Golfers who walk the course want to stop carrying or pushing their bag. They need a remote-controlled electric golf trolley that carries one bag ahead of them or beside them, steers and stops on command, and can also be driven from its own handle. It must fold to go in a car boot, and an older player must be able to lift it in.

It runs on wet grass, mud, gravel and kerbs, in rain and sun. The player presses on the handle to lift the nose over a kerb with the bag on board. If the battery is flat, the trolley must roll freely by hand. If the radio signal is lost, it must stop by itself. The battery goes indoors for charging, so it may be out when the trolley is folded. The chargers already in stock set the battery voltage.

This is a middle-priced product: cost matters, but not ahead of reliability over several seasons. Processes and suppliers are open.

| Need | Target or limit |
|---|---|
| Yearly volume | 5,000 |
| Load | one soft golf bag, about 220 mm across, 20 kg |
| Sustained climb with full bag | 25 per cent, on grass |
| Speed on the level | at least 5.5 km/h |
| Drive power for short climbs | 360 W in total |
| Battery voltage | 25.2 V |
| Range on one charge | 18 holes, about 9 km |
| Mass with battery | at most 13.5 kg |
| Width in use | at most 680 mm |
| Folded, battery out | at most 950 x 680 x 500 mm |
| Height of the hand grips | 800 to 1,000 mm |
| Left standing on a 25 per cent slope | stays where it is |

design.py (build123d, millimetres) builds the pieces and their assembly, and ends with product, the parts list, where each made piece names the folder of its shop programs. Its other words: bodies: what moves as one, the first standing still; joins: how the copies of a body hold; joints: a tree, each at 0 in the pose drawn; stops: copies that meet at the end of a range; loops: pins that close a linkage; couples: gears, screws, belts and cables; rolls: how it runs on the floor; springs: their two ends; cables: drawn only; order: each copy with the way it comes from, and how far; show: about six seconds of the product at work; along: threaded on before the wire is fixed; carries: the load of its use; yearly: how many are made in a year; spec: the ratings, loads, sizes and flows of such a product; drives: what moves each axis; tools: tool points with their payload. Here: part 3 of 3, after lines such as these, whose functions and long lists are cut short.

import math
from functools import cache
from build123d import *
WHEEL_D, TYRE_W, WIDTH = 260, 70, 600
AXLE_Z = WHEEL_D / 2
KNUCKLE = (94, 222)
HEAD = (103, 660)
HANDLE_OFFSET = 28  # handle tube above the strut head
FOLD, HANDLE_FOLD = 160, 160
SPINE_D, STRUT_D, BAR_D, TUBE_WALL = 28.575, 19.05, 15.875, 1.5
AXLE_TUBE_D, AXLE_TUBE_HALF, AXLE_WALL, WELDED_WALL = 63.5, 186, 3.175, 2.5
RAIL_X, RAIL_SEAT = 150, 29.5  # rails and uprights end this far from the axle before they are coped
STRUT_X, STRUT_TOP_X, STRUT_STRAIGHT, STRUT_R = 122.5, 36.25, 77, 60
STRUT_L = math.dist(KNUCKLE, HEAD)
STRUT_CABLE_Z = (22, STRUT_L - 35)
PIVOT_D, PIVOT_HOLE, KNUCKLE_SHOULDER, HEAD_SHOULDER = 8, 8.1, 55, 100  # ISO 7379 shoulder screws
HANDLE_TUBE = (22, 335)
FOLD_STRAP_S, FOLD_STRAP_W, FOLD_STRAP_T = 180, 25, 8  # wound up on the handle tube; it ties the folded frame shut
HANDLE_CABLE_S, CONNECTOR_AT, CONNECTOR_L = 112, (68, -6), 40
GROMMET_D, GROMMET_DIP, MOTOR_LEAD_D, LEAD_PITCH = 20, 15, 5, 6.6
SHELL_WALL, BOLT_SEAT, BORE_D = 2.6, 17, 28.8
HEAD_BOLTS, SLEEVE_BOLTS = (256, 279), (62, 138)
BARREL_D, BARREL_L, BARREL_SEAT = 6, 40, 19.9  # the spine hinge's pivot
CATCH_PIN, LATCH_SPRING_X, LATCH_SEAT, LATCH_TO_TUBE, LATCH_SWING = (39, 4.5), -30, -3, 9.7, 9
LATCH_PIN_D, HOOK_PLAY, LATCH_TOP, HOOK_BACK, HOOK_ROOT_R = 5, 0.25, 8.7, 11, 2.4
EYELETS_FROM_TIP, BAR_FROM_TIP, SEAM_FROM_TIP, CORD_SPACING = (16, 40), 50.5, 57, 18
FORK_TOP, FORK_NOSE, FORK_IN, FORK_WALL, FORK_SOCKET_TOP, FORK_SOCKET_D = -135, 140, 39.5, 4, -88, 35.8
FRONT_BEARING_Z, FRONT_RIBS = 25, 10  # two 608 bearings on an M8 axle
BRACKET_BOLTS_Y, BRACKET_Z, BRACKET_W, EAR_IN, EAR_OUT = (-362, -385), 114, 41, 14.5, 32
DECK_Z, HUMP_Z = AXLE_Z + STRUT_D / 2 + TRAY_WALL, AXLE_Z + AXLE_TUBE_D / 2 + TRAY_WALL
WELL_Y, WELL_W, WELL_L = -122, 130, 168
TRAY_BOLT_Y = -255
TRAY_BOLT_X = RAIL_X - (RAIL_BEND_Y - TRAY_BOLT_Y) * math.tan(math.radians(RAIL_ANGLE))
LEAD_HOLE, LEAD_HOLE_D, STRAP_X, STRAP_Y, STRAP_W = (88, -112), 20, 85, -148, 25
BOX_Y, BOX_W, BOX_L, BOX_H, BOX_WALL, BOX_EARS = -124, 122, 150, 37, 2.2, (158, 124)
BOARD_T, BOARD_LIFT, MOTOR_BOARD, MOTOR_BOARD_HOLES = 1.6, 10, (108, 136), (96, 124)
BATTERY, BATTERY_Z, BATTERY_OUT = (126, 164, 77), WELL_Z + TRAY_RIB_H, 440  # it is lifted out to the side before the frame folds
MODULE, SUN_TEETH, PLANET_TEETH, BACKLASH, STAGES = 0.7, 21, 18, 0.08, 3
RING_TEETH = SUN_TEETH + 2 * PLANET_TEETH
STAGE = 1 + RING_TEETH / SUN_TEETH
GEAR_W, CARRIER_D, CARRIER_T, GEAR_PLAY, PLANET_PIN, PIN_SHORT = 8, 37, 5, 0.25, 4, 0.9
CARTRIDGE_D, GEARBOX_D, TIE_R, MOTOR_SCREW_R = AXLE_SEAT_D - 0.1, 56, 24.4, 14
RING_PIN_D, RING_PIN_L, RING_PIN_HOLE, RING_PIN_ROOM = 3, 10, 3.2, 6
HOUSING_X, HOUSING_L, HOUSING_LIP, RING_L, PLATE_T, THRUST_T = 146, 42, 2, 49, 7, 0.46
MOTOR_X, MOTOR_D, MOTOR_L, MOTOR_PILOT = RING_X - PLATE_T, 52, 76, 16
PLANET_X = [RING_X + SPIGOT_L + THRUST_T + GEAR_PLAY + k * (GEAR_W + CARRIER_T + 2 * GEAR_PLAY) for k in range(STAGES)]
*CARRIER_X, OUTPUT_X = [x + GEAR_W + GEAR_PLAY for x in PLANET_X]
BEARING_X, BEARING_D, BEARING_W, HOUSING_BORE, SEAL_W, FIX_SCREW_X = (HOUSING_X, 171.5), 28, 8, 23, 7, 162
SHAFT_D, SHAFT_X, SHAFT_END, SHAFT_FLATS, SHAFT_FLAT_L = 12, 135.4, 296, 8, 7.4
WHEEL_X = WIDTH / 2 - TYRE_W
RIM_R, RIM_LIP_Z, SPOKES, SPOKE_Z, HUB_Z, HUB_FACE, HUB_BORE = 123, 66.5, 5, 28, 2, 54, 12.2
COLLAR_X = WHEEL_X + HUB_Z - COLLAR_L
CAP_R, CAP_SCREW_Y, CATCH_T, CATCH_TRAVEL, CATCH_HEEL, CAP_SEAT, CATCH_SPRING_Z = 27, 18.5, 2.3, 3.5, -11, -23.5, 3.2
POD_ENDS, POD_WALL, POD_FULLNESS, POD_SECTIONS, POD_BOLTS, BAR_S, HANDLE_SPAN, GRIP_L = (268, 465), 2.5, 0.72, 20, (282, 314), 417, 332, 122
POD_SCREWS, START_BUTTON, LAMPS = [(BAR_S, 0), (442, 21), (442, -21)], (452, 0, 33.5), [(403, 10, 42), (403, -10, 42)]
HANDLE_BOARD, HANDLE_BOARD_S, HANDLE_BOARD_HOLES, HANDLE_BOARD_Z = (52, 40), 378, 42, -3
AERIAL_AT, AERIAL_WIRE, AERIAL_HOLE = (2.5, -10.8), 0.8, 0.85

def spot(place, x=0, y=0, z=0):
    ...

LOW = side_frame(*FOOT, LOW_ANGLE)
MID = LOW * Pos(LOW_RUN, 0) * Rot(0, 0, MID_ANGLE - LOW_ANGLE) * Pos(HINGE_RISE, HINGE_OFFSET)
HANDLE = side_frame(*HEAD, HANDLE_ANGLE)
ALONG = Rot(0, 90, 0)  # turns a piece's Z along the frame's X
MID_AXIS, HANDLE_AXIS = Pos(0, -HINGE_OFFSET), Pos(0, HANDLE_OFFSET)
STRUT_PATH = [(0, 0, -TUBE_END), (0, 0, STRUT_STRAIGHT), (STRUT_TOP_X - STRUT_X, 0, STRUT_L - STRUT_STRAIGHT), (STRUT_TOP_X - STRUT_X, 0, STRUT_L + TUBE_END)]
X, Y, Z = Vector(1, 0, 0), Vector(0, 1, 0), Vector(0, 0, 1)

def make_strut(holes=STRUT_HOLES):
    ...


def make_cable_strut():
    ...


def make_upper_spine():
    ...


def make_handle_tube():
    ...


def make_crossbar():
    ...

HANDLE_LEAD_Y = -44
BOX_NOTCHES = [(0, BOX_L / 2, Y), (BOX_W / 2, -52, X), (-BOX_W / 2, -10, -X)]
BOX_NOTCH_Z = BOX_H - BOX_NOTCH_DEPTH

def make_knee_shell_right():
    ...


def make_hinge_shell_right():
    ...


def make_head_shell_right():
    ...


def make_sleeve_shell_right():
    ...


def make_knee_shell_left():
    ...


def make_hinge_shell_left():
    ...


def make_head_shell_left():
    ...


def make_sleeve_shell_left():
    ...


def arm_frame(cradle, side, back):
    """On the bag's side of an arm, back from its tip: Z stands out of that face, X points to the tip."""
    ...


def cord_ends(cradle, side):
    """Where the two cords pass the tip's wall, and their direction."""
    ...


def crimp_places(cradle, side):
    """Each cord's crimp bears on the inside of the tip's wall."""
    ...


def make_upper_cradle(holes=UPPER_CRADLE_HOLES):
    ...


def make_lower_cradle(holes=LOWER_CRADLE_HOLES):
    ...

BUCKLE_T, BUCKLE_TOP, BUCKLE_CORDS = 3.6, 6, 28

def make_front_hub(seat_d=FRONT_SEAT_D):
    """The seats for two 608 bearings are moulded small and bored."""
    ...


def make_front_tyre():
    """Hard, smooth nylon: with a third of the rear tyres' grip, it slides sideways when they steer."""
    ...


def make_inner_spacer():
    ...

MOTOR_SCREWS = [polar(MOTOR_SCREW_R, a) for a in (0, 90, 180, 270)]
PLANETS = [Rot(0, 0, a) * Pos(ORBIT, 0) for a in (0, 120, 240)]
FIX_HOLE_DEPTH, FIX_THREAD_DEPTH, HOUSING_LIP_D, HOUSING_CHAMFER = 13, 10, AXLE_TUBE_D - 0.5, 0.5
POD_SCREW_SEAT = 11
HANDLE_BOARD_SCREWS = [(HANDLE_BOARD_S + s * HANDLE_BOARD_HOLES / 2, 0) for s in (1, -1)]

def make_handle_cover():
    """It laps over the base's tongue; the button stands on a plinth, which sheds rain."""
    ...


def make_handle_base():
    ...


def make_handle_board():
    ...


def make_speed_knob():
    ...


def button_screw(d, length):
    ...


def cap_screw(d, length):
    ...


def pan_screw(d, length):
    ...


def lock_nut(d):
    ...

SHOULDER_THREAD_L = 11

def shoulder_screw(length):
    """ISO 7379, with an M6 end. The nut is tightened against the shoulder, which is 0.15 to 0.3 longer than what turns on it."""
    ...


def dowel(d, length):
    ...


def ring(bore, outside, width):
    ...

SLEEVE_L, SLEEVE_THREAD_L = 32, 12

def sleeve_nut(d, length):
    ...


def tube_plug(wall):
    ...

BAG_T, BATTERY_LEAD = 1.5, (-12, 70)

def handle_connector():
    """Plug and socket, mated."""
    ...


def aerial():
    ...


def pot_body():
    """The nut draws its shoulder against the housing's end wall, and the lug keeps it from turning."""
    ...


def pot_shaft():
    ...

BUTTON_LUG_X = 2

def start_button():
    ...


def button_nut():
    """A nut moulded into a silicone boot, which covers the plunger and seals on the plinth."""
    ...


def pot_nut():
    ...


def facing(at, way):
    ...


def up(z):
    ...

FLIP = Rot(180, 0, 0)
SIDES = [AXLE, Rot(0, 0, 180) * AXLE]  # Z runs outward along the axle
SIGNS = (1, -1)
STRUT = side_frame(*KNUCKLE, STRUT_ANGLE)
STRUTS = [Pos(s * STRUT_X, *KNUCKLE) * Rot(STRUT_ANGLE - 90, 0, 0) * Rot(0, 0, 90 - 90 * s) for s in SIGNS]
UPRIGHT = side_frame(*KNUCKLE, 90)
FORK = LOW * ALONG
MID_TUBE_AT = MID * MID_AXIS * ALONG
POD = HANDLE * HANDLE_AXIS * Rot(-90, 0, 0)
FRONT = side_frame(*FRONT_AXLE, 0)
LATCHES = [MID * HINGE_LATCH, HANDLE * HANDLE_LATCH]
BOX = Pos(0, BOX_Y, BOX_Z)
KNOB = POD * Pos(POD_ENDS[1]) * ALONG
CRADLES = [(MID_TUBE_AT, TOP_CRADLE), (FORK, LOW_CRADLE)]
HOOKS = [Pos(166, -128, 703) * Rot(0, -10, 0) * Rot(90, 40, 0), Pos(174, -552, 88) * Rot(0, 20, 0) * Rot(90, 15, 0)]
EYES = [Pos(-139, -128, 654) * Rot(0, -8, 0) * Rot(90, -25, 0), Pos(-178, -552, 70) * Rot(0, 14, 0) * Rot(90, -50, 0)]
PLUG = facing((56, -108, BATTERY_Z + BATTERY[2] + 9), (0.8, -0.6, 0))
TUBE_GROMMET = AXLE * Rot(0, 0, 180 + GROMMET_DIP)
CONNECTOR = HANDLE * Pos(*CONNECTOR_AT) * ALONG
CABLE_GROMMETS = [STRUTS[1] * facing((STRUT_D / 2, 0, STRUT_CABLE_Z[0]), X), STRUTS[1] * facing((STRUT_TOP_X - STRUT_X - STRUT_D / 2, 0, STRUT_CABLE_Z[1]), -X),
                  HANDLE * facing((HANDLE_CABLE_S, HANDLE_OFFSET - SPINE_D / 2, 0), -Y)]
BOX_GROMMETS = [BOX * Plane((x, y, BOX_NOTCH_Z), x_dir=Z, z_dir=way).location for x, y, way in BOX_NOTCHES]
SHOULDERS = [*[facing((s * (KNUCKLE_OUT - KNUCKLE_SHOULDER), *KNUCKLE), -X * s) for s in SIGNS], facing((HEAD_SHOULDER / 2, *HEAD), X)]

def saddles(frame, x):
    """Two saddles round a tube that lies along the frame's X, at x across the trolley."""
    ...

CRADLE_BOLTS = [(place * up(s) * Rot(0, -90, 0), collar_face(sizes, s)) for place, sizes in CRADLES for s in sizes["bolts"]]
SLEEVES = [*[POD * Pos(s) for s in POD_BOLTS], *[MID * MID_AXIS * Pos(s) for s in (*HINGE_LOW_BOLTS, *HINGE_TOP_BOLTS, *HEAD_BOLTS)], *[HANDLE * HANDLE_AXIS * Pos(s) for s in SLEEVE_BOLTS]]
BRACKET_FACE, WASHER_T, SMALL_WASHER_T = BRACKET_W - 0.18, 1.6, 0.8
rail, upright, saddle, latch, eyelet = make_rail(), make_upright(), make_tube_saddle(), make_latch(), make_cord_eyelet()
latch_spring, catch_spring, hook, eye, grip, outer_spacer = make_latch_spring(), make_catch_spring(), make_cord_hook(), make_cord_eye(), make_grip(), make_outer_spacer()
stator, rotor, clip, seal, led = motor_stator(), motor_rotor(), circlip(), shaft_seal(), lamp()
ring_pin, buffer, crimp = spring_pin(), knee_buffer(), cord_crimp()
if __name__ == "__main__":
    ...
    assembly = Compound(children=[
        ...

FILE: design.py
        FORK * make_lower_cradle(),  # Lower cradle-1
        FRONT * FLIP * make_front_hub(),  # Front hub-1
        FRONT * FLIP * make_front_tyre(),  # Front tyre-1
        *[FRONT * turn * up(FRONT_BEARING_Z) * ring(12.6, 22, 7) for turn in (Rot(), FLIP)],  # Front bearing outer
        *[FRONT * turn * up(FRONT_BEARING_Z) * ring(8, 12.5, 7) for turn in (Rot(), FLIP)],  # Front bearing inner
        FRONT * up(-FRONT_BEARING_Z) * make_inner_spacer(),  # Inner spacer-1
        *[FRONT * turn * up(FRONT_BEARING_Z + 7) * outer_spacer for turn in (Rot(), FLIP)],  # Outer spacer
        FRONT * FLIP * up(FORK_IN + FORK_WALL) * cap_screw(8, 100),  # Front axle-1
        MID * make_knee_shell_right(),  # Knee shell right-1
        MID * make_knee_shell_left(),  # Knee shell left-1
        MID * make_hinge_shell_right(),  # Hinge shell right-1
        MID * make_hinge_shell_left(),  # Hinge shell left-1
        MID * up(BARREL_SEAT) * sleeve_nut(BARREL_D, BARREL_L),  # Hinge barrel-1
        MID * up(BARREL_SEAT - BARREL_L) * FLIP * ring(4.3, 9, SMALL_WASHER_T),  # Washer M4-1
        MID * up(BARREL_SEAT - BARREL_L - SMALL_WASHER_T) * FLIP * button_screw(4, 12),  # Hinge screw-1
        MID_TUBE_AT * make_upper_spine(),  # Upper spine-1
        MID_TUBE_AT * make_upper_cradle(),  # Upper cradle-1
        HANDLE * make_head_shell_right(),  # Head shell right-1
        HANDLE * make_head_shell_left(),  # Head shell left-1
        HANDLE * make_sleeve_shell_right(),  # Sleeve shell right-1
        HANDLE * make_sleeve_shell_left(),  # Sleeve shell left-1
        *[place * latch for place in LATCHES],  # Latch
        *[place * Pos(x, y, -12) * dowel(LATCH_PIN_D, 24) for place in LATCHES for x, y in ((0, 0), CATCH_PIN)],  # Latch pin
        *[place * facing((LATCH_SPRING_X, LATCH_SEAT, 0), Y) * latch_spring for place in LATCHES],  # Latch spring
        *[place * up(face) * button_screw(5, 45) for place, face in CRADLE_BOLTS[:1]],  # Upper cradle bolt
        *[place * up(face) * button_screw(5, 50) for place, face in CRADLE_BOLTS[1:]],  # Fork bolt
        *[place * arm_frame(sizes, s, back) * eyelet for place, sizes in CRADLES for s in SIGNS for back in EYELETS_FROM_TIP],  # Cord eyelet
        *[place * end * crimp for place, sizes in CRADLES for s in SIGNS for end in crimp_places(sizes, s)],  # Cord crimp
        *[place * hook for place in HOOKS],  # Cord hook
        *[place * eye for place in EYES],  # Cord eye
        STRUTS[0] * make_strut(),  # Strut-1
        STRUTS[1] * make_cable_strut(),  # Cable strut-1
        *[place * facing(end, Z * s) * tube_plug(TUBE_WALL) for place in STRUTS for end, s in ((STRUT_PATH[0], -1), (STRUT_PATH[-1], 1))],  # Strut plug
        *[place * saddle for s in SIGNS for frame, x in ((UPRIGHT, RAIL_X), (STRUT, STRUT_X), (STRUT * Pos(STRUT_L), STRUT_TOP_X)) for place in saddles(frame, s * x)],  # Tube saddle
        *[end * FLIP * up(KNUCKLE_SHOULDER) * shoulder_screw(KNUCKLE_SHOULDER) for end in SHOULDERS[:2]],  # Knuckle bolt
        SHOULDERS[2] * FLIP * up(HEAD_SHOULDER) * shoulder_screw(HEAD_SHOULDER),  # Head bolt-1
        CONNECTOR * handle_connector(),  # Handle connector-1
        HANDLE * HANDLE_AXIS * ALONG * make_handle_tube(),  # Handle tube-1
        HANDLE * HANDLE_AXIS * ALONG * up(FOLD_STRAP_S) * ring(SPINE_D - 0.04, SPINE_D + 2 * FOLD_STRAP_T, FOLD_STRAP_W),  # Folding strap-1
        POD * make_handle_cover(),  # Handle cover-1
        POD * FLIP * make_handle_base(),  # Handle base-1
        *[place * up(BOLT_SEAT) * sleeve_nut(5, SLEEVE_L) for place in SLEEVES],  # Sleeve nut
        *[place * FLIP * up(BOLT_SEAT) * button_screw(4, 12) for place in SLEEVES],  # Sleeve screw
        POD * Pos(BAR_S) * Rot(90, 0, 0) * make_crossbar(),  # Crossbar-1
        *[POD * facing((BAR_S, s * (HANDLE_SPAN / 2 - GRIP_L), 0), Y * s) * grip for s in SIGNS],  # Grip
        *[POD * Pos(x, y, -POD_SCREW_SEAT) * FLIP * pan_screw(4.2, 32) for x, y in POD_SCREWS[:1]],  # Crossbar screw
        *[POD * Pos(x, y, -POD_SCREW_SEAT) * FLIP * pan_screw(4.2, 22) for x, y in POD_SCREWS[1:]],  # Handle screw
        POD * Pos(HANDLE_BOARD_S, 0, HANDLE_BOARD_Z) * make_handle_board(),  # Handle board-1
        *[POD * Pos(x, y, HANDLE_BOARD_Z + BOARD_T) * pan_screw(2.9, 9.5) for x, y in HANDLE_BOARD_SCREWS],  # Board screw
        POD * Pos(HANDLE_BOARD_S, 0, HANDLE_BOARD_Z + BOARD_T) * Pos(*AERIAL_AT) * aerial(),  # Aerial-1
        POD * Pos(*START_BUTTON) * start_button(),  # Start button-1
        POD * Pos(*START_BUTTON) * button_nut(),  # Button nut-1
        *[POD * Pos(x, y, z - 1) * led for x, y, z in LAMPS],  # Lamp
        KNOB * pot_body(),  # Potentiometer-1
        KNOB * pot_nut(),  # Potentiometer nut-1
        KNOB * pot_shaft(),  # Potentiometer shaft-1
        KNOB * up(3) * make_speed_knob(),  # Speed knob-1
        *[Pos(s * TRAY_BOLT_X, TRAY_BOLT_Y, AXLE_Z - STRUT_D / 2) * FLIP * lock_nut(5) for s in SIGNS],  # Nut M5
        *[place * FLIP * up(face) * lock_nut(5) for place, face in CRADLE_BOLTS],  # Nut M5
        *[facing((-BRACKET_FACE, y, AXLE_Z), -X) * lock_nut(6) for y in BRACKET_BOLTS_Y],  # Nut M6
        *[end * ring(6.4, 12, WASHER_T) for end in SHOULDERS],  # Washer M6
        *[end * up(WASHER_T) * lock_nut(6) for end in SHOULDERS],  # Nut M6
        LOW * FLIP * up(EAR_OUT + 0.12) * lock_nut(8),  # Nut M8-1
        FRONT * up(FORK_IN + FORK_WALL) * ring(8.4, 16, WASHER_T),  # Washer M8-1
        FRONT * up(FORK_IN + FORK_WALL + WASHER_T) * lock_nut(8),  # Nut M8-2
    ])


# ---------------------------------------------------------------- the product
def copies(name, *numbers):
    return [f"{name}-{k}" for k in numbers]


def first(*names):
    return [f"{name}-1" for name in names]


def of_side(name, k, count):
    """The copies on side k (0 right, 1 left) of a piece that has count on each."""
    return copies(name, *range(k * count + 1, (k + 1) * count + 1))


def sleeves(*numbers):
    return [*copies("Sleeve nut", *numbers), *copies("Sleeve screw", *numbers)]


def bolted(*numbers):
    """Steps: sleeve nuts from the right, then their screws from the left."""
    return [put(copies("Sleeve nut", *numbers), X, 45), put(copies("Sleeve screw", *numbers), -X, 20)]


def made(material, finish, *names, **more):
    return {name: {"folder": name.lower().replace(" ", "_"), "material": material, "finish": finish, **more} for name in names}


def xyz(v):
    return [round(c, 3) for c in v]


def way_of(place, x, y, z):
    return xyz(spot(place, x, y, z) - spot(place))


def put(names, way=None, travel=30, **more):
    step = {"put": [names] if isinstance(names, str) else names, **more}
    return {**step, "from": xyz(way), "travel": travel} if way is not None else step


def hinge(name, on, moves, at, **more):
    return {"name": name, "type": "hinge", "on": on, "moves": moves, "at": xyz(at), "axis": [1, 0, 0], **more}


def cable(d, *runs, finish="black rubber"):
    """runs: (body, frame, points). A point is (x, y, z), or ((x, y, z), direction); else its direction follows its neighbours."""
    marks = [(body, spot(frame, *(p[0] if len(p) == 2 else p)), way_of(frame, *p[1]) if len(p) == 2 else None) for body, frame, points in runs for p in points]
    through = []
    for k, (body, at, way) in enumerate(marks):
        chords = [(b[1] - a[1]).normalized() for a, b in zip(marks[max(k - 1, 0):k + 1], marks[max(k - 1, 0) + 1:k + 2])]
        through.append([body, xyz(at), xyz(Vector(way or sum(chords, Vector())).normalized())])
    return {"d": d, "finish": finish, "through": through}


SILVER, BLACK, YELLOW, PALE = "#c9ced4 paint", "#1d1e21 plastic", "#f0b823 plastic", "#dfe3e6 plastic"
MOTOR = "brushed DC motor 52 x 76 with thermal cut-out, 24 V, 120 W continuous at 6900 rpm, 180 W for 5 minutes"
POT = "sealed potentiometer 16 mm 10k, 300 degrees, IP65, with M7 bush and locating lug"
NAMES = ("right", "left")
WORLD = Pos()
pieces = {
    **made("aluminium 6061-T6", SILVER, "Axle tube", "Rail", "Upright", "Strut", "Cable strut", "Lower spine", "Upper spine", "Handle tube"),
    **made("aluminium 6061-T6", "aluminium", "Crossbar", "Inner spacer", "Outer spacer", "Motor plate"),
    **made("aluminium 6061-T6", "aluminium", "End housing", threads=[
        {"male": False, "d": 5, "pitch": 0.8, "from": [0, s * CARTRIDGE_D / 2, FIX_SCREW_X - HOUSING_X], "to": [0, s * (CARTRIDGE_D / 2 - FIX_THREAD_DEPTH), FIX_SCREW_X - HOUSING_X]} for s in SIGNS]),
    **made("PA6-GF30", BLACK, "Foot bracket", "Fork", "Drive collar", "Tube saddle", "Upper cradle", "Lower cradle",
           *[f"{part} shell {side}" for part in ("Knee", "Hinge", "Head", "Sleeve") for side in NAMES]),
    **made("PP", BLACK, "Tray"),
    **made("ASA", BLACK, "Handle cover", "Handle base", "Speed knob", "Control box"),
    **made("PA6-GF30", PALE, "Rear rim"),
    **made("ASA", PALE, "Front hub"),
    **made("ASA", YELLOW, "Hub cap", "Cord eyelet"),
    **made("acetal (POM)", BLACK, "Wheel catch", "Cord hook", "Cord eye"),
    **made("rubber EPDM", "black rubber", "Rear tyre", "Grip"),
    **made("PA6", BLACK, "Front tyre"),
    **made("alloy steel 42CrMo4", "#f0b823 paint", "Latch"),  # investment cast, quenched and tempered, zinc flake under the paint
    **made("alloy steel 42CrMo4", "nickel", "Half shaft"),  # from quenched and tempered bar
    **made("stainless steel 304", "stainless steel", "Latch spring", "Catch spring"),
    **made("sintered steel", "steel", "Planet", "Sun carrier", "Output carrier"),
    **made("alloy steel 42CrMo4", "steel", "Ring gear", "Motor pinion"),
    **made("spring steel", "steel", "Thrust washer"),
    **made("FR4", "green", "Motor board", "Handle board"),
    # Stainless of class A4-80. Nuts lock by their nylon ring; machine screws without a nut go in with thread-locking sealant.
    **{name: {"bought": size, "finish": "black stainless steel"} for name, size in {
        "Bracket bolt": "ISO4762 M6x90", "Tray bolt": "ISO7380 M5x30", "Foot bolt": "ISO7380 M8x75", "Front axle": "ISO4762 M8x100",
        "Upper cradle bolt": "ISO7380 M5x45", "Fork bolt": "ISO7380 M5x50", "Hinge screw": "ISO7380 M4x12", "Washer M4": "ISO7089 M4",
        "Nut M5": "ISO7040 M5", "Nut M6": "ISO7040 M6", "Nut M8": "ISO7040 M8", "Washer M6": "ISO7089 M6", "Washer M8": "ISO7089 M8",
        "Tray screw": "ISO7380 M4x12", "Sleeve screw": "ISO7380 M4x12"}.items()},
    **{name: {"bought": size, "finish": "stainless steel"} for name, size in {
        "Cartridge screw": "ISO7380 M5x10", "Tie screw": "ISO4762 M4x80", "Motor screw": "ISO10642 M3x14", "Box screw": "TAPPING 3.5x9.5",
        "Board screw": "TAPPING 2.9x9.5", "Collar screw": "TAPPING 3.5x16", "Cap screw": "TAPPING 2.9x9.5", "Crossbar screw": "TAPPING 4.2x32",
        "Handle screw": "TAPPING 4.2x22"}.items()},
    **{name: {"bought": f"shoulder screw ISO 7379, {PIVOT_D} x {length}, M6", "material": "stainless steel 304", "finish": "black stainless steel",
              "threads": [{"male": True, "d": 6, "pitch": 1, "from": [0, 0, -length], "to": [0, 0, -length - SHOULDER_THREAD_L]}]}
       for name, length in {"Knuckle bolt": KNUCKLE_SHOULDER, "Head bolt": HEAD_SHOULDER}.items()},
    **{name: {"bought": f"hardened stainless dowel pin ISO 8734 C1, {size}", "material": "stainless steel 420", "finish": "stainless steel"}
       for name, size in {"Latch pin": "5 x 24", "Drive pin": "4 x 30", "Planet pin": "4 x 12", "Output pin": "4 x 14"}.items()},
    "Ring pin": {"bought": f"slotted spring pin ISO 8752, {RING_PIN_D} x {RING_PIN_L}", "material": "stainless spring steel 301", "finish": "stainless steel"},
    "Circlip": {"bought": "circlip DIN 471, 12 x 1", "material": "spring steel", "flexible": True, "finish": "blackened steel", "grams": 0.5},
    "Rivet nut": {"bought": "closed, knurled blind rivet nut M4, flush head", "material": "stainless steel 304", "finish": "stainless steel",
                  "threads": [{"male": False, "d": 4, "pitch": 0.7, "from": [0, 0, -3.5], "to": [0, 0, -13]}]},
    **{name: {"bought": f"slotted sleeve nut M4, {d} x {length}", "material": "stainless steel 304", "finish": "black stainless steel",
              "threads": [{"male": False, "d": 4, "pitch": 0.7, "from": [0, 0, -length], "to": [0, 0, SLEEVE_THREAD_L - length]}]}
       for name, (d, length) in {"Sleeve nut": (5, SLEEVE_L), "Hinge barrel": (BARREL_D, BARREL_L)}.items()},
    **{f"{place} bearing {part}": {"bought": f"BEARING {size}"} for place, size in (("Shaft", 6001), ("Front", 608)) for part in ("outer", "inner")},
    "Shaft seal": {"bought": "radial shaft seal 12 x 28 x 7", "material": "rubber NBR", "finish": "black rubber", "grams": 6},
    "Motor stator": {"bought": MOTOR, "material": "steel", "finish": "zinc steel", "grams": 450,
                     "threads": [{"male": False, "d": 3, "pitch": 0.5, "from": [x, y, 0], "to": [x, y, -7]} for x, y in MOTOR_SCREWS]},
    "Motor rotor": {"bought": MOTOR, "material": "steel", "finish": "copper", "grams": 280},
    "Battery": {"bought": "lithium-ion battery pack 25.2 V 10 Ah with protection board and thermistor", "finish": BLACK, "grams": 1900},
    "Battery bag": {"bought": "padded nylon battery bag", "material": "fabric", "finish": "black fabric", "grams": 60},
    "Bag lid": {"bought": "lid of the battery bag, with its carrying loop", "material": "fabric", "finish": "black fabric", "grams": 40},
    "Battery strap": {"bought": "polyester webbing 25 mm", "material": "fabric", "flexible": True, "finish": "black fabric", "grams": 12},
    "Folding strap": {"bought": "hook-and-loop strap 25 x 600, with a slotted end", "material": "fabric", "flexible": True, "finish": "black fabric", "grams": 10},
    "Strap stud": {"bought": "stud for a self-locking canvas fastener, with 4.2 x 12 tapping screw", "material": "stainless steel 304", "finish": "black stainless steel", "grams": 4,
                   "threads": [{"male": True, "d": 4.2, "pitch": -1.4, "from": [0, 0, 0], "to": [0, 0, -12]}]},
    "Strap fastener": {"bought": "self-locking canvas fastener with pull knob", "finish": "black stainless steel", "grams": 9},
    "Battery connector": {"bought": "round cable plug and socket, 2 poles, keyed, 30 A", "finish": "chrome", "grams": 30},
    "Handle connector": {"bought": "miniature round cable plug and socket, 3 poles, keyed, 2 A, IP67", "finish": BLACK, "grams": 5},
    "Aerial": {"bought": "helical aerial 433 MHz, 5 x 22", "material": "phosphor bronze", "finish": "copper", "grams": 0.5},
    "Cord crimp": {"bought": "crimp end stop for 4 mm elastic cord", "material": "aluminium 1050-H14", "finish": "aluminium", "grams": 0.7},
    "Chassis plug": {"bought": "ribbed end plug for 19 x 2.5 tube, black", "material": "LDPE", "finish": BLACK, "grams": 1.5},
    "Strut plug": {"bought": "ribbed end plug for 19 x 1.5 tube, grey", "material": "LDPE", "finish": "grey plastic", "grams": 1.5},
    **{name: {"bought": kind, "material": "rubber EPDM", "finish": "black rubber"} for name, kind in {
        "Motor grommet": "slit rubber grommet 20, for two 5 mm leads", "Supply grommet": "slit rubber grommet 20 x 7", "Tube grommet": "slit rubber grommet 10 x 6",
        "Motor lead grommet": "slit slide-in grommet 15, for two 5 mm leads", "Supply lead grommet": "slit slide-in grommet 15, for a 7 mm lead",
        "Handle lead grommet": "slit slide-in grommet 15, for a 4 mm lead", "Knee buffer": "push-in rubber buffer 12 x 4.5, 80 Shore A"}.items()},
    "Potentiometer": {"bought": POT, "finish": "zinc steel", "grams": 7, "threads": [{"male": True, "d": 7, "pitch": 0.75, "from": [0, 0, 2.8], "to": [0, 0, -2]}]},
    "Potentiometer nut": {"bought": "panel nut M7 x 0.75", "finish": "chrome", "grams": 0.7, "threads": [{"male": False, "d": 7, "pitch": 0.75, "from": [0, 0, 0], "to": [0, 0, 1.8]}]},
    "Potentiometer shaft": {"bought": POT, "finish": "aluminium", "grams": 2},
    "Start button": {"bought": "momentary push-button switch, 7 mm bush, 30 V 0.5 A", "finish": "red plastic", "grams": 3,
                     "threads": [{"male": True, "d": 7, "pitch": 0.75, "from": [0, 0, 2.5], "to": [0, 0, -3]}]},
    "Button nut": {"bought": "panel nut M7 x 0.75 with silicone sealing boot, IP67", "finish": "black rubber", "grams": 1.2,
                   "threads": [{"male": False, "d": 7, "pitch": 0.75, "from": [0, 0, 0], "to": [0, 0, 2.6]}]},
    "Lamp": {"bought": "LED 5", "finish": "green plastic"},
}

bodies = {
    "chassis": first("Axle tube"),
    "battery": [*first("Battery", "Battery bag", "Bag lid", "Battery strap", "Battery connector"), *copies("Strap fastener", 1, 2)],
    "lower spine": [*first("Lower spine", "Fork", "Lower cradle", "Inner spacer", "Front axle", "Knee shell right", "Knee shell left", "Latch pin", "Latch spring"),
                    *copies("Front bearing inner", 1, 2), *copies("Outer spacer", 1, 2), *sleeves(3, 4), *copies("Fork bolt", 1, 2),
                    *copies("Nut M5", 4, 5), *copies("Cord eyelet", 5, 6, 7, 8), *copies("Cord crimp", 5, 6, 7, 8), "Washer M8-1", "Nut M8-2"],
    "front wheel": [*first("Front hub", "Front tyre"), *copies("Front bearing outer", 1, 2)],
    "upper spine": [*first("Upper spine", "Upper cradle", "Upper cradle bolt", "Hinge shell right", "Hinge shell left", "Hinge barrel", "Hinge screw", "Washer M4",
                           "Head shell right", "Head shell left"), *sleeves(5, 6, 7, 8), *copies("Latch pin", 2, 4), *copies("Cord eyelet", 1, 2, 3, 4),
                    *copies("Cord crimp", 1, 2, 3, 4), "Nut M5-3", "Head bolt-1", "Washer M6-3", "Nut M6-5"],
    "handle": [*first("Handle tube", "Sleeve shell right", "Sleeve shell left", "Handle cover", "Handle base", "Crossbar", "Crossbar screw", "Handle board", "Start button",
                      "Button nut", "Potentiometer", "Potentiometer nut", "Aerial", "Handle connector", "Folding strap"), *copies("Grip", 1, 2), *copies("Handle screw", 1, 2),
               *copies("Board screw", 5, 6), *copies("Lamp", 1, 2), *sleeves(1, 2, 9, 10), "Tube grommet-3", "Latch pin-3", "Latch spring-2"],
    "upper hook": ["Cord hook-1"], "lower hook": ["Cord hook-2"], "upper eye": ["Cord eye-1"], "lower eye": ["Cord eye-2"],
    "spine latch": ["Latch-1"], "handle latch": ["Latch-2"], "speed knob": first("Speed knob", "Potentiometer shaft"),
}
joints = [
    {"name": "battery", "type": "slide", "on": "chassis", "moves": "battery", "at": [0, WELL_Y, BATTERY_Z], "axis": [0.68, 0, 0.73], "range": [0, BATTERY_OUT], "loose": True},
    hinge("spine foot", "chassis", "lower spine", spot(LOW)),
    hinge("spine hinge", "lower spine", "upper spine", spot(MID), range=[0, FOLD], after={"spine latch": -LATCH_SWING}, holds_by=["Latch-1", "Latch pin-2"]),
    hinge("handle hinge", "upper spine", "handle", spot(HANDLE), range=[-HANDLE_FOLD, 0], after={"spine latch": -LATCH_SWING, "spine hinge": FOLD, "handle latch": -LATCH_SWING},
          holds_by=["Latch-2", "Latch pin-4"]),
    hinge("spine latch", "lower spine", "spine latch", spot(LATCHES[0]), range=[-LATCH_SWING, 0]),
    hinge("handle latch", "handle", "handle latch", spot(LATCHES[1]), range=[-LATCH_SWING, 0]),
    # The buckles dangle every way on their cords, and hook together round the bag
    *[hinge(f"{level} {part}", f"{level} spine", f"{level} {part}", spot(place, z=BUCKLE_T / 2), axis=way_of(place, 1, 0, 0), slack=True)
      for part, places in (("hook", HOOKS), ("eye", EYES)) for level, place in zip(("upper", "lower"), places)],
    hinge("front wheel", "lower spine", "front wheel", spot(FRONT)),
    hinge("speed knob", "handle", "speed knob", spot(KNOB), axis=way_of(KNOB, 0, 0, 1), range=[-150, 150], holds_by=first("Potentiometer", "Potentiometer shaft")),
]
joins = [
    *[[c, "Axle tube-1", "weld"] for c in (*copies("Rail", 1, 2), *copies("Upright", 1, 2))],  # TIG
    ["Rivet nut-1", "Axle tube-1", "crimp"],
    ["Folding strap-1", "Handle tube-1", "press"],  # drawn tight round the tube through its own slot
    ["Battery strap-1", "Bag lid-1", "sew"], *[[c, "Battery strap-1", "crimp"] for c in copies("Strap fastener", 1, 2)],
    ["Bag lid-1", "Battery bag-1", "sew"],  # the lid is sewn along one side and zipped along three
    ["Front tyre-1", "Front hub-1", "glue"], ["Speed knob-1", "Potentiometer shaft-1", "glue"], ["Aerial-1", "Handle board-1", "solder"],
    *[[c, "Front hub-1", "press"] for c in copies("Front bearing outer", 1, 2)],
    *[[c, "Crossbar-1", "press"] for c in copies("Grip", 1, 2)], *[[c, "Handle cover-1", "glue"] for c in copies("Lamp", 1, 2)],
    *[[c, cradle_copy, "glue"] for k, cradle_copy in enumerate(first("Upper cradle", "Lower cradle")) for c in of_side("Cord eyelet", k, 4)],
]
couples, loops, drives, side_groups, side_steps, wheel_steps, strut_steps = [], [], [], [], [], [], []
springs = [{"copy": f"Latch spring-{k + 1}", "from": [on, xyz(spot(place, LATCH_SPRING_X, LATCH_TO_TUBE))], "to": [lever, xyz(spot(place, LATCH_SPRING_X, LATCH_SEAT))]}
           for k, (place, on, lever) in enumerate(zip(LATCHES, ("lower spine", "handle"), ("spine latch", "handle latch")))]
for k, (name, side, sign) in enumerate(zip(NAMES, SIDES, SIGNS)):
    one = lambda piece: f"{piece}-{k + 1}"
    out, hub = X * sign, side * up(WHEEL_X + HUB_FACE)
    wheel, hub_body, rotor_body, catch_body, strut_body = (f"{name} {part}" for part in ("wheel", "hub", "rotor", "catch", "strut"))
    tube_saddles, ring_pins = of_side("Tube saddle", k, 6), of_side("Ring pin", k, 2)
    # Stage by stage from the motor: its three planets and their pins, the piece and the body that carry them, and the sun that drives them
    planets = [of_side("Planet", STAGES * k + j, 3) for j in range(STAGES)]
    pins = [*[of_side("Planet pin", (STAGES - 1) * k + j, 3) for j in range(STAGES - 1)], of_side("Output pin", k, 3)]
    carriers, holders = [*of_side("Sun carrier", k, STAGES - 1), one("Output carrier")], [*[f"{name} carrier {j + 1}" for j in range(STAGES - 1)], wheel]
    suns, sun_bodies = [one("Motor pinion"), *carriers], [rotor_body, *holders]
    plugs, (strut_tube, *grommets) = copies("Chassis plug", k + 1, k + 3), (["Strut-1"], ["Cable strut-1", *copies("Tube grommet", 1, 2)])[k]
    outers, inners, clips = of_side("Shaft bearing outer", k, 2), of_side("Shaft bearing inner", k, 2), of_side("Circlip", k, 2)
    bodies[wheel] = [*map(one, ("Half shaft", "Drive pin", "Output carrier")), *inners, *clips, *pins[-1]]
    bodies[hub_body] = [*map(one, ("Rear rim", "Rear tyre", "Drive collar", "Hub cap", "Catch spring")), *of_side("Collar screw", k, 4), *of_side("Cap screw", k, 2)]
    bodies.update({holders[j]: [carriers[j], *pins[j]] for j in range(STAGES - 1)})
    bodies[rotor_body], bodies[catch_body] = [one("Motor rotor"), one("Motor pinion")], [one("Wheel catch")]
    bodies[strut_body] = [strut_tube, *of_side("Strut plug", k, 2), *tube_saddles[2:], *grommets]
    joints += [hinge(wheel, "chassis", wheel, spot(side, z=WHEEL_X)), *[hinge(body, "chassis", body, spot(side, z=x)) for body, x in zip(holders, CARRIER_X)],
               hinge(rotor_body, "chassis", rotor_body, spot(side, z=MOTOR_X)), hinge(f"{name} knuckle", "chassis", strut_body, (sign * STRUT_X, *KNUCKLE)),
               {"name": hub_body, "type": "slide", "on": wheel, "moves": hub_body, "at": xyz(spot(side, z=WHEEL_X)), "axis": xyz(out), "range": [0, SHAFT_END - COLLAR_X + 5],
                "comes_out": True, "after": {catch_body: CATCH_TRAVEL}, "holds_by": [one("Wheel catch"), one("Half shaft")]},
               {"name": catch_body, "type": "slide", "on": hub_body, "moves": catch_body, "at": xyz(spot(hub)), "axis": way_of(hub, -1, 0, 0), "range": [0, CATCH_TRAVEL]}]
    loops.append({"between": [strut_body, "upper spine"], "at": [sign * STRUT_TOP_X, *HEAD], "axis": [1, 0, 0]})
    springs.append({"copy": one("Catch spring"), "from": [hub_body, xyz(spot(hub, CAP_SEAT, 0, CATCH_SPRING_Z))], "to": [catch_body, xyz(spot(hub, CATCH_HEEL, 0, CATCH_SPRING_Z))]})
    for j in reversed(range(STAGES)):
        couples.append({"follows": sun_bodies[j], "drive": holders[j], "ratio": STAGE, "between": [suns[j], planets[j][0]], "planet": True})
        for i, gear in enumerate(planets[j]):
            body = f"{name} planet {3 * j + i + 1}"
            bodies[body] = [gear]
            joints.append(hinge(body, holders[j], body, spot(side * up(PLANET_X[j]) * PLANETS[i], z=GEAR_W / 2)))
            couples.append({"follows": body, "drive": holders[j], "ratio": -RING_TEETH / PLANET_TEETH, "between": [gear, one("Ring gear")], "planet": True})
    # The motor (0.0305 N m/A, 0.33 ohm, 0.6 A idle) gives 0.17 N m at 6.2 A and 0.35 at the board's limit of 12 A, through 51.2 : 1 at 79 per cent in grease
    drives.append({"joint": wheel, "by": [one("Motor stator"), one("Motor rotor")], "rated": 6.9, "peak": 14, "speed": 780})
    joins += [*[[c, one("End housing"), "press"] for c in (*outers, one("Shaft seal"), ring_pins[0])], [one("Drive pin"), one("Half shaft"), "press"],
              *[[c, carrier, "press"] for carrier, three in zip(carriers, pins) for c in three], [ring_pins[1], one("Motor plate"), "press"],
              [one("Motor pinion"), one("Motor rotor"), "glue"], [one("Rear tyre"), one("Rear rim"), "glue"], [plugs[0], one("Upright"), "press"], [plugs[1], one("Rail"), "press"],
              *[[c, strut_tube, "press"] for c in of_side("Strut plug", k, 2)]]
    side_groups += [
        {"group": f"{name} shaft", "steps": [put(one("Half shaft")), put(clips[1], out, 120)]},
        *[{"group": f"{name} stage {j + 1}", "steps": [put(carriers[j]), put(pins[j], -out, 10)]} for j in range(STAGES)],
        {"group": f"{name} motor", "steps": [put([one("Motor stator"), one("Motor rotor")]), put(one("Motor plate"), out, 20), put(of_side("Motor screw", k, 4), out, 15),
                                             put([one("Motor pinion"), ring_pins[1]], out, 15)]},
        {"group": f"{name} cartridge", "steps": [
            put(one("End housing")), put([outers[0], inners[0]], -out, 15), put([outers[1], inners[1]], out, 25), put(f"@{name} shaft", out, 60),
            put(clips[0], -out, 15), put(one("Shaft seal"), out, 120), put(one("Drive pin"), way_of(side, 1, 0, 0), 30),
            put(f"@{name} stage {STAGES}", -out, 15), put(ring_pins[0], -out, 10), put(one("Ring gear"), -out, 55), put(planets[-1], -out, 45),
            *[step for j in reversed(range(STAGES - 1)) for step in (put(f"@{name} stage {j + 1}", -out, 45), put(planets[j], -out, 30))],
            put(one("Thrust washer"), -out, 10), put(f"@{name} motor", -out, 20), put(of_side("Tie screw", k, 4), out, 105)]},
        {"group": wheel, "steps": [put(one("Rear rim")), put(one("Rear tyre"), -out, 75), put(one("Drive collar"), -out), put(of_side("Collar screw", k, 4), -out, 40)]},
        # The left strut's lead is drawn through from the top, small plug first, before its grommets and end plugs go in
        {"group": strut_body, "steps": [put(strut_tube), *[put(c, way_of(place, 0, 0, 1), 10) for c, place in zip(grommets, CABLE_GROMMETS)],
                                        put(of_side("Strut plug", k, 2)[0], way_of(STRUT, -1, 0, 0), 12), put(of_side("Strut plug", k, 2)[1], way_of(STRUT, 1, 0, 0), 12),
                                        put(tube_saddles[2::2], -X, 12), put(tube_saddles[3::2], X, 12)]}]
    # The motor's lead is drawn out of the open hole in the middle of the axle tube before its cartridge goes in
    side_steps += [put(f"@{name} cartridge", out, 180), put(of_side("Cartridge screw", k, 2)[0], Z, 15), put(of_side("Cartridge screw", k, 2)[1], -Z, 15),
                   put(plugs[0], Z, 12), put(plugs[1], -Y, 12)]
    strut_steps += [put(tube_saddles[0], -X, 12), put(tube_saddles[1], X, 12), put(f"@{strut_body}", Y, 60), put(one("Knuckle bolt"), out, 70),
                    put(one("Washer M6"), -out, 15), put(f"Nut M6-{k + 3}", -out, 12)]
    wheel_steps += [put(f"@{wheel}", out, 95), put(one("Wheel catch"), path=[way_of(hub, -CATCH_TRAVEL, 0, 0), xyz(out * 25)]), put(one("Catch spring"), out, 20),
                    put(one("Hub cap"), out), put(of_side("Cap screw", k, 2), out)]

UP_LOW, UP_MID, UP_HANDLE, POD_UP = (Vector(way_of(place, *way)) for place, way in ((LOW, X), (MID, X), (HANDLE, X), (POD, Z)))
eyelet_steps = [put(f"Cord eyelet-{k + 1}", way_of(place * arm_frame(sizes, s, back), 0, 0, 1), 8)
                for k, (place, sizes, s, back) in enumerate((*c, s, back) for c in CRADLES for s in SIGNS for back in EYELETS_FROM_TIP)]
crimp_steps = [put(of_side("Cord crimp", k, 4)[deep::2], way, 35) for k, way in enumerate((UP_MID, UP_LOW)) for deep in (1, 0)]
order = [
    put("Axle tube-1"), put(copies("Rail", 1, 2), -Y, 10), put(copies("Upright", 1, 2), Y, 10), put("Rivet nut-1", Z, 20),
    *side_groups, *side_steps, put("Motor grommet-1", way_of(TUBE_GROMMET, 1, 0, 0), 12),
    put("Foot bracket-1", Z, 40), put(copies("Bracket bolt", 1, 2), X, 95), put(copies("Nut M6", 1, 2), -X, 12),
    {"group": "box", "steps": [put("Control box-1"), put("Motor board-1", Z, 35), put(copies("Board screw", 1, 2, 3, 4), Z, 35),
                               put(first("Motor lead grommet", "Supply lead grommet", "Handle lead grommet"), Z, 25)]},
    {"group": "tray", "steps": [put("Tray-1"), put(["Supply grommet-1", *copies("Strap stud", 1, 2), *copies("Knee buffer", 1, 2)], Z, 15)]},
    put("@tray", Z, 80), put([*copies("Tray bolt", 1, 2), "Tray screw-1"], Z, 50), put(copies("Nut M5", 1, 2), -Z, 12),
    *[{"group": f"latch {k + 1}", "steps": [put(f"Latch-{k + 1}"), put(f"Latch spring-{k + 1}", way_of(place, 0, 1, 0), 10)]} for k, place in enumerate(LATCHES)],
    {"group": "front wheel", "steps": [put("Front hub-1"), put("Front tyre-1", X, 75), put(first("Front bearing outer", "Front bearing inner"), X, 12), put("Inner spacer-1", -X, 70),
                                       put(["Front bearing outer-2", "Front bearing inner-2"], -X, 12), put("Outer spacer-1", X, 10), put("Outer spacer-2", -X, 10)]},
    {"group": "nose", "steps": [put("Fork-1"), put("Lower cradle-1", UP_LOW, 55), *eyelet_steps[4:], *crimp_steps[2:], put("@front wheel", -UP_LOW, 120), put("Front axle-1", -X, 105),
                                put("Washer M8-1", X, 15), put("Nut M8-2", X, 15)]},
    {"group": "upper", "steps": [put("Upper spine-1"), put("Upper cradle-1", UP_MID, 90), *eyelet_steps[:4], *crimp_steps[:2], put("Upper cradle bolt-1", X, 55), put("Nut M5-3", -X, 12),
                                 put("Head shell left-1", -X), put("Latch pin-4", X), put("Head shell right-1", X), *bolted(7, 8)]},
    {"group": "cover", "steps": [put("Handle cover-1"), put(["Start button-1", *copies("Lamp", 1, 2)], -POD_UP, 60), put("Button nut-1", POD_UP, 15)]},
    {"group": "handle board", "steps": [put("Handle board-1"), put("Aerial-1", POD_UP, 10)]},
    # The handle's lead is drawn up the tube, small plug first, before its grommet goes in
    {"group": "handle tube", "steps": [put("Handle tube-1"), put("Folding strap-1", UP_HANDLE, 160), put("Tube grommet-3", way_of(CABLE_GROMMETS[2], 0, 0, 1), 10)]},
    {"group": "handle", "steps": [
        put("Handle base-1"), put("@handle board", POD_UP), put(copies("Board screw", 5, 6), POD_UP), put("@handle tube", POD_UP), put("Crossbar-1", POD_UP),
        put(first("Potentiometer", "Potentiometer shaft"), POD_UP), put("@cover", POD_UP), put(copies("Sleeve nut", 1, 2), POD_UP, 45),
        put(["Crossbar screw-1", *copies("Handle screw", 1, 2), *copies("Sleeve screw", 1, 2)], -POD_UP, 45),
        put("Potentiometer nut-1", UP_HANDLE, 20), put("Speed knob-1", UP_HANDLE, 20), put("Grip-1", -X, 125), put("Grip-2", X, 125)]},
    {"group": "spine", "steps": [
        put("Lower spine-1"), put("Knee shell left-1", -X), put("Latch pin-1", X), put("@latch 1", X), put("Knee shell right-1", X), *bolted(3, 4),
        put("Hinge shell left-1", -X), put("Latch pin-2", X), put("@upper", X, 40), put("Hinge shell right-1", X), *bolted(5, 6),
        put("Hinge barrel-1", X, 50), put("Washer M4-1", -X, 10), put("Hinge screw-1", -X, 20),
        put("Sleeve shell left-1", -X), put("@handle", X, 40), put("@latch 2", way_of(LATCHES[1], 0, -1, 0), 40), put("Latch pin-3", X), put("Sleeve shell right-1", X), *bolted(9, 10),
        put("@nose", -UP_LOW, 70), put(copies("Fork bolt", 1, 2), X, 60), put(copies("Nut M5", 4, 5), -X, 12)]},
    put("@spine", way_of(LOW, 0, 1, 0), 80), put("Foot bolt-1", X, 80), put("Nut M8-1", -X, 15),
    *strut_steps, put("Head bolt-1", -X, 115), put("Washer M6-3", X, 15), put("Nut M6-5", X, 12), put("Handle connector-1", -POD_UP, 20),
    # The box goes on before the wheels and from below, with all four leads plugged in; it comes down on them for the fuse or a motor
    put("@box", -Z, 60), put(copies("Box screw", 1, 2, 3, 4), -Z, 20), *wheel_steps,
    {"group": "battery", "steps": [put("Battery bag-1"), put("Battery-1", Z, 75), put("Bag lid-1", Z, 20), put("Battery strap-1", Z, 70),
                                   put(copies("Strap fastener", 1, 2), Z, 10)]},
    put("@battery", Z, 60), put("Battery connector-1", Z, 20),
    put([*copies("Cord hook", 1, 2), *copies("Cord eye", 1, 2)], -Y, 20),
]


def cord(k, body, side, buckle, buckle_body):
    """One elastic cord runs out of an arm's tip, through the buckle and back; its ends are crimped inside the arm."""
    (place, sizes), runs = CRADLES[k], []
    for j, (at, way) in enumerate(cord_ends(sizes, side)):
        x, sense = BUCKLE_CORDS * (j - 0.5) * -side, 1 - 2 * j
        tip, hole = spot(place, *at), spot(buckle, x, 0, BUCKLE_T / 2)
        heading, outward = Vector(way_of(place, *way)), X * -side
        bow = tip + heading * (9 + 3 * j) + outward * (15 + 4 * j)
        sag = (bow + hole) / 2 + outward * 6 + Z * 6
        on_arm = [(tip - heading * 10, heading * sense), (tip + heading, heading * sense), (bow, (outward - Z * 0.5) * sense), tuple(sag)]
        on_buckle = [(x, 9, 7), ((x, 0, BUCKLE_T), (0, 0, -sense)), ((x, 0, 0), (0, 0, -sense)), ((x / 2, 0, -5), (-x * sense, 0, 0))]
        runs += [(body, WORLD, on_arm[::sense]), (buckle_body, buckle, on_buckle[::sense])][::sense]
    return cable(4, *runs)


def motor_lead(s):
    """From the back of a motor, out of the axle tube and round the control box: 260 mm, which reaches the tube's middle hole with the cartridge still outside."""
    x, (plug_x, plug_y), z = s * LEAD_PITCH / 2, MOTOR_TERMINAL, BOX_NOTCH_Z + s * 2.7
    return cable(MOTOR_LEAD_D, ("chassis", WORLD, [((s * (MOTOR_X - MOTOR_L), 12, AXLE_Z + 3), (-s, -0.7, -0.2))]),
                 ("chassis", TUBE_GROMMET, [((15, 0, x), (1, 0, 0)), ((AXLE_TUBE_D / 2 + 2, 0, x), (1, 0, 0))]),
                 ("chassis", BOX, [((x, BOX_L / 2 + 2, BOX_NOTCH_Z), (0, -1, 0)), ((x, BOX_L / 2 - 5, BOX_NOTCH_Z), (0, -1, 0)), ((x, -10, z), (0, -1, 0)), ((x * 2, -48, z), (0, -1, 0)),
                                   ((x - s * plug_x / 2, -66, z - 1), (-s, 0, -0.1)), ((-s * plug_x, -49, TERMINAL_Z + 2), (0, 1, -0.2)), ((-s * plug_x, plug_y - 13, TERMINAL_Z - 2), (0, 1, 0))]))


TERMINAL_Z = BOARD_LIFT + BOARD_T + 5
MOTOR_TERMINAL, SUPPLY_TERMINAL, HANDLE_SOCKET = (27, -21), (44.5, -16), (-44, BOX_NOTCHES[2][1])
# Supply: the battery, 25.2 V, 12.4 A at rated torque and 24 A at peak, feeds the motor board through its keyed 30 A plug, which is the isolator, an XT60 and a 25 A fuse; 2 x 2.5 mm2.
# Motors: 6.2 A each, limited to 12 A both ways, each from a full bridge of MOSFETs with a shunt in its lead, through a 16 A relay and an XT30; 2 x 1 mm2.
# The bridges drive and brake. The processor works each speed out from voltage and current, and holds it uphill and down; braking charges the battery.
# Speeds are ramped at 0.8 m/s2, which keeps the nose down on a 30 per cent slope; an accelerometer cuts the drive if the trolley leans back by 25 degrees.
# The stop button, the stop key or lost radio: the bridges ramp down and short the standing motors. On a 15 degree slope it then creeps 4 cm a second, so until it has brakes it must be parked on the level.
# Silence on the data wire, a fault, over 30 V or no supply drops both relays: each motor is cut off its bridge and brakes on 1.5 ohm, with 12 A at most.
# 12 V for the gate drivers, and from it 5 V, 0.05 A: both processors, the 433 MHz receiver with its aerial, and the lamps, through the three-core handle cable (5 V, two-way data, ground).
# That cable is two leads, which plug together under the handle hinge; their other ends have JST PH plugs, 9 mm across corners, which pass the 10 mm holes of the tubes.
# The potentiometer, the start-stop button and the two lamps plug into the handle board.
cables = [
    cable(7, ("battery", WORLD, [((BATTERY_LEAD[0], WELL_Y + BATTERY_LEAD[1], BATTERY_Z + BATTERY[2] - BAG_T), (0, 0, 1)), (8, -42, 256), (48, -32, 274), (84, -30, 266), (94, -30, 242), (76, -34, 223), (45, -44, 219), (22, -66, 220)]),
          ("battery", PLUG, [((0, 0, -23), (0, 0, 1))])),
    cable(7, ("battery", PLUG, [((0, 0, 23), (0, 0, 1))]),
          ("chassis", WORLD, [(88, -126, 196), (88, -116, 168), ((*LEAD_HOLE, DECK_Z + 3), (0, 0, -1)), ((*LEAD_HOLE, DECK_Z - 5), (0, 0, -1)), ((88, -132, 118), (0, -1, 0)), ((87, -154, 118), (0, -1, 0))]),
          ("chassis", BOX_GROMMETS[1], [((0, 0, 3), (0, 0, -1)), ((0, 0, -5), (0, 0, -1))]),
          ("chassis", BOX, [((SUPPLY_TERMINAL[0] - 2, SUPPLY_TERMINAL[1] - 16, TERMINAL_Z), (0, 1, -0.3))])),
    *[motor_lead(s) for s in SIGNS],
    cable(4, ("chassis", BOX, [((*HANDLE_SOCKET, TERMINAL_Z), (-1, 0, 0.6)), ((5 - BOX_W / 2, HANDLE_SOCKET[1], BOX_NOTCH_Z), (-1, 0, 0)), ((-3 - BOX_W / 2, HANDLE_SOCKET[1], BOX_NOTCH_Z), (-1, 0, 0))]),
          ("chassis", WORLD, [(-92, -96, 120), (-99, -62, 123), ((-114, HANDLE_LEAD_Y, 124), (-1, 0, 0)), ((-121, HANDLE_LEAD_Y, 124), (-1, 0, 0)), (-134, -38, 142), (-136, -18, 162), (-138, 16, 174), (-146, 48, 200)]),
          ("left strut", STRUTS[1], [(28, 26, 10), ((20, 9, STRUT_CABLE_Z[0] - 1), (-1, -1, 0.1)), ((8.8, 0, STRUT_CABLE_Z[0]), (-1, -0.3, 0.3)), ((0, 0, STRUT_CABLE_Z[0] + 16), (0, 0, 1)),
                                     ((0, 0, STRUT_STRAIGHT - 8), (0, 0, 1)), *[(Vector(STRUT_PATH[1]) * (1 - t) + Vector(STRUT_PATH[2]) * t, Vector(STRUT_PATH[2]) - Vector(STRUT_PATH[1])) for t in (0.04, 0.96)],
                                     ((STRUT_TOP_X - STRUT_X, 0, STRUT_CABLE_Z[1] - 16), (0, 0, 1)), ((STRUT_TOP_X - STRUT_X - 8.8, 0, STRUT_CABLE_Z[1]), (-1, 0, 0.55)),
                                     (STRUT_TOP_X - STRUT_X - 28, -20, STRUT_CABLE_Z[1] + 8)]),
          ("handle", CONNECTOR, [((0, 0, -CONNECTOR_L / 2), (0, 0, 1))])),
    cable(4, ("handle", CONNECTOR, [((0, 0, CONNECTOR_L / 2), (0, 0, 1))]),
          ("handle", HANDLE, [((HANDLE_CABLE_S - 1.5, 8, 0), (0.35, 1, 0)), ((HANDLE_CABLE_S + 0.5, 16, 0), (0.3, 1, 0)), ((SLEEVE_BOLTS[1], HANDLE_OFFSET + 6, 5), (1, 0, 0.1)),
                              ((POD_BOLTS[0], HANDLE_OFFSET + 6, 6), (1, 0, 0)), ((HANDLE_TUBE[1], HANDLE_OFFSET + 6, 6), (1, 0, 0)), ((HANDLE_BOARD_S - 19, HANDLE_OFFSET + 1, 11), (0.5, -1, 0))])),
    cable(2.5, ("handle", POD, [((POD_ENDS[1] - 12, 0, 5), (-1, 0, 0.3)), (438, 11, 11), (BAR_S, 12, 13), ((HANDLE_BOARD_S + 18, 12, 0), (-0.2, 0, -1))])),
    *[cable(1.2, ("handle", POD, [((START_BUTTON[0] + s * BUTTON_LUG_X, -0.5, START_BUTTON[2] - 18), (-0.3, -1, -0.1)), (BAR_S, -12 - s, 13), ((HANDLE_BOARD_S + 18 + s, -12, 0), (-0.2, 0, -1))])) for s in SIGNS],
    *[cable(1.2, ("handle", POD, [((x + s, y, z - 5), (0, 0, -1)), ((HANDLE_BOARD_S + 8 + s, y * 1.3, 0), (0, 0, -1))])) for x, y, z in LAMPS for s in SIGNS],
    *[cord(k, f"{level} spine", side, buckle, f"{level} {part}") for k, level in enumerate(("upper", "lower")) for side, buckle, part in ((-1, HOOKS[k], "hook"), (1, EYES[k], "eye"))],
]

product = {
    "name": "Remote-controlled electric golf trolley", "yearly": 5000,
    "pieces": pieces, "bodies": bodies, "joins": joins, "joints": joints, "loops": loops, "couples": couples, "springs": springs, "drives": drives, "cables": cables, "order": order,
    "stops": [{"joint": "spine hinge", "at": FOLD, "between": first("Knee shell right", "Knee buffer")},
              {"joint": "handle hinge", "at": -HANDLE_FOLD, "between": first("Sleeve shell right", "Head shell right")},
              {"joint": "spine latch", "at": -LATCH_SWING, "between": ["Latch-1", "Lower spine-1"]}, {"joint": "handle latch", "at": -LATCH_SWING, "between": ["Latch-2", "Handle tube-1"]}],
    "rolls": {"along": [0, -1, 0], "wheels": [["right wheel", "Rear tyre-1"], ["left wheel", "Rear tyre-2"], ["front wheel", "Front tyre-1"]]},
    "tools": [{"on": "Lower cradle-1", "at": xyz(spot(FORK, 0, 56, -90)), "payload_kg": 20}],
    # The bag leans in both cradles and stands on the fork's hood
    "carries": [{"on": first("Upper cradle", "Lower cradle"), "newtons": 200}, {"on": first("Fork"), "newtons": 150, "way": xyz(-UP_LOW)}],
    "show": [{"move": {"speed knob": 150}, "seconds": 0.3}, {"move": {"roll": 700}, "seconds": 1.6}, {"move": {"roll": 0}, "seconds": 1.2}, {"move": {"speed knob": 0}, "seconds": 0.2},
             {"move": {"battery": BATTERY_OUT, "spine latch": -LATCH_SWING, "handle latch": -LATCH_SWING}, "seconds": 0.6},
             {"move": {"spine hinge": FOLD, "handle hinge": -HANDLE_FOLD}, "seconds": 1.3}, {"move": {"spine hinge": 0, "handle hinge": 0}, "seconds": 1.3},
             {"move": {"battery": 0, "spine latch": 0, "handle latch": 0}, "seconds": 0.6}],
    "spec": {"grams": 12000, "size": [WIDTH, None, None], "volts": 25.2, "watts": 360},
}
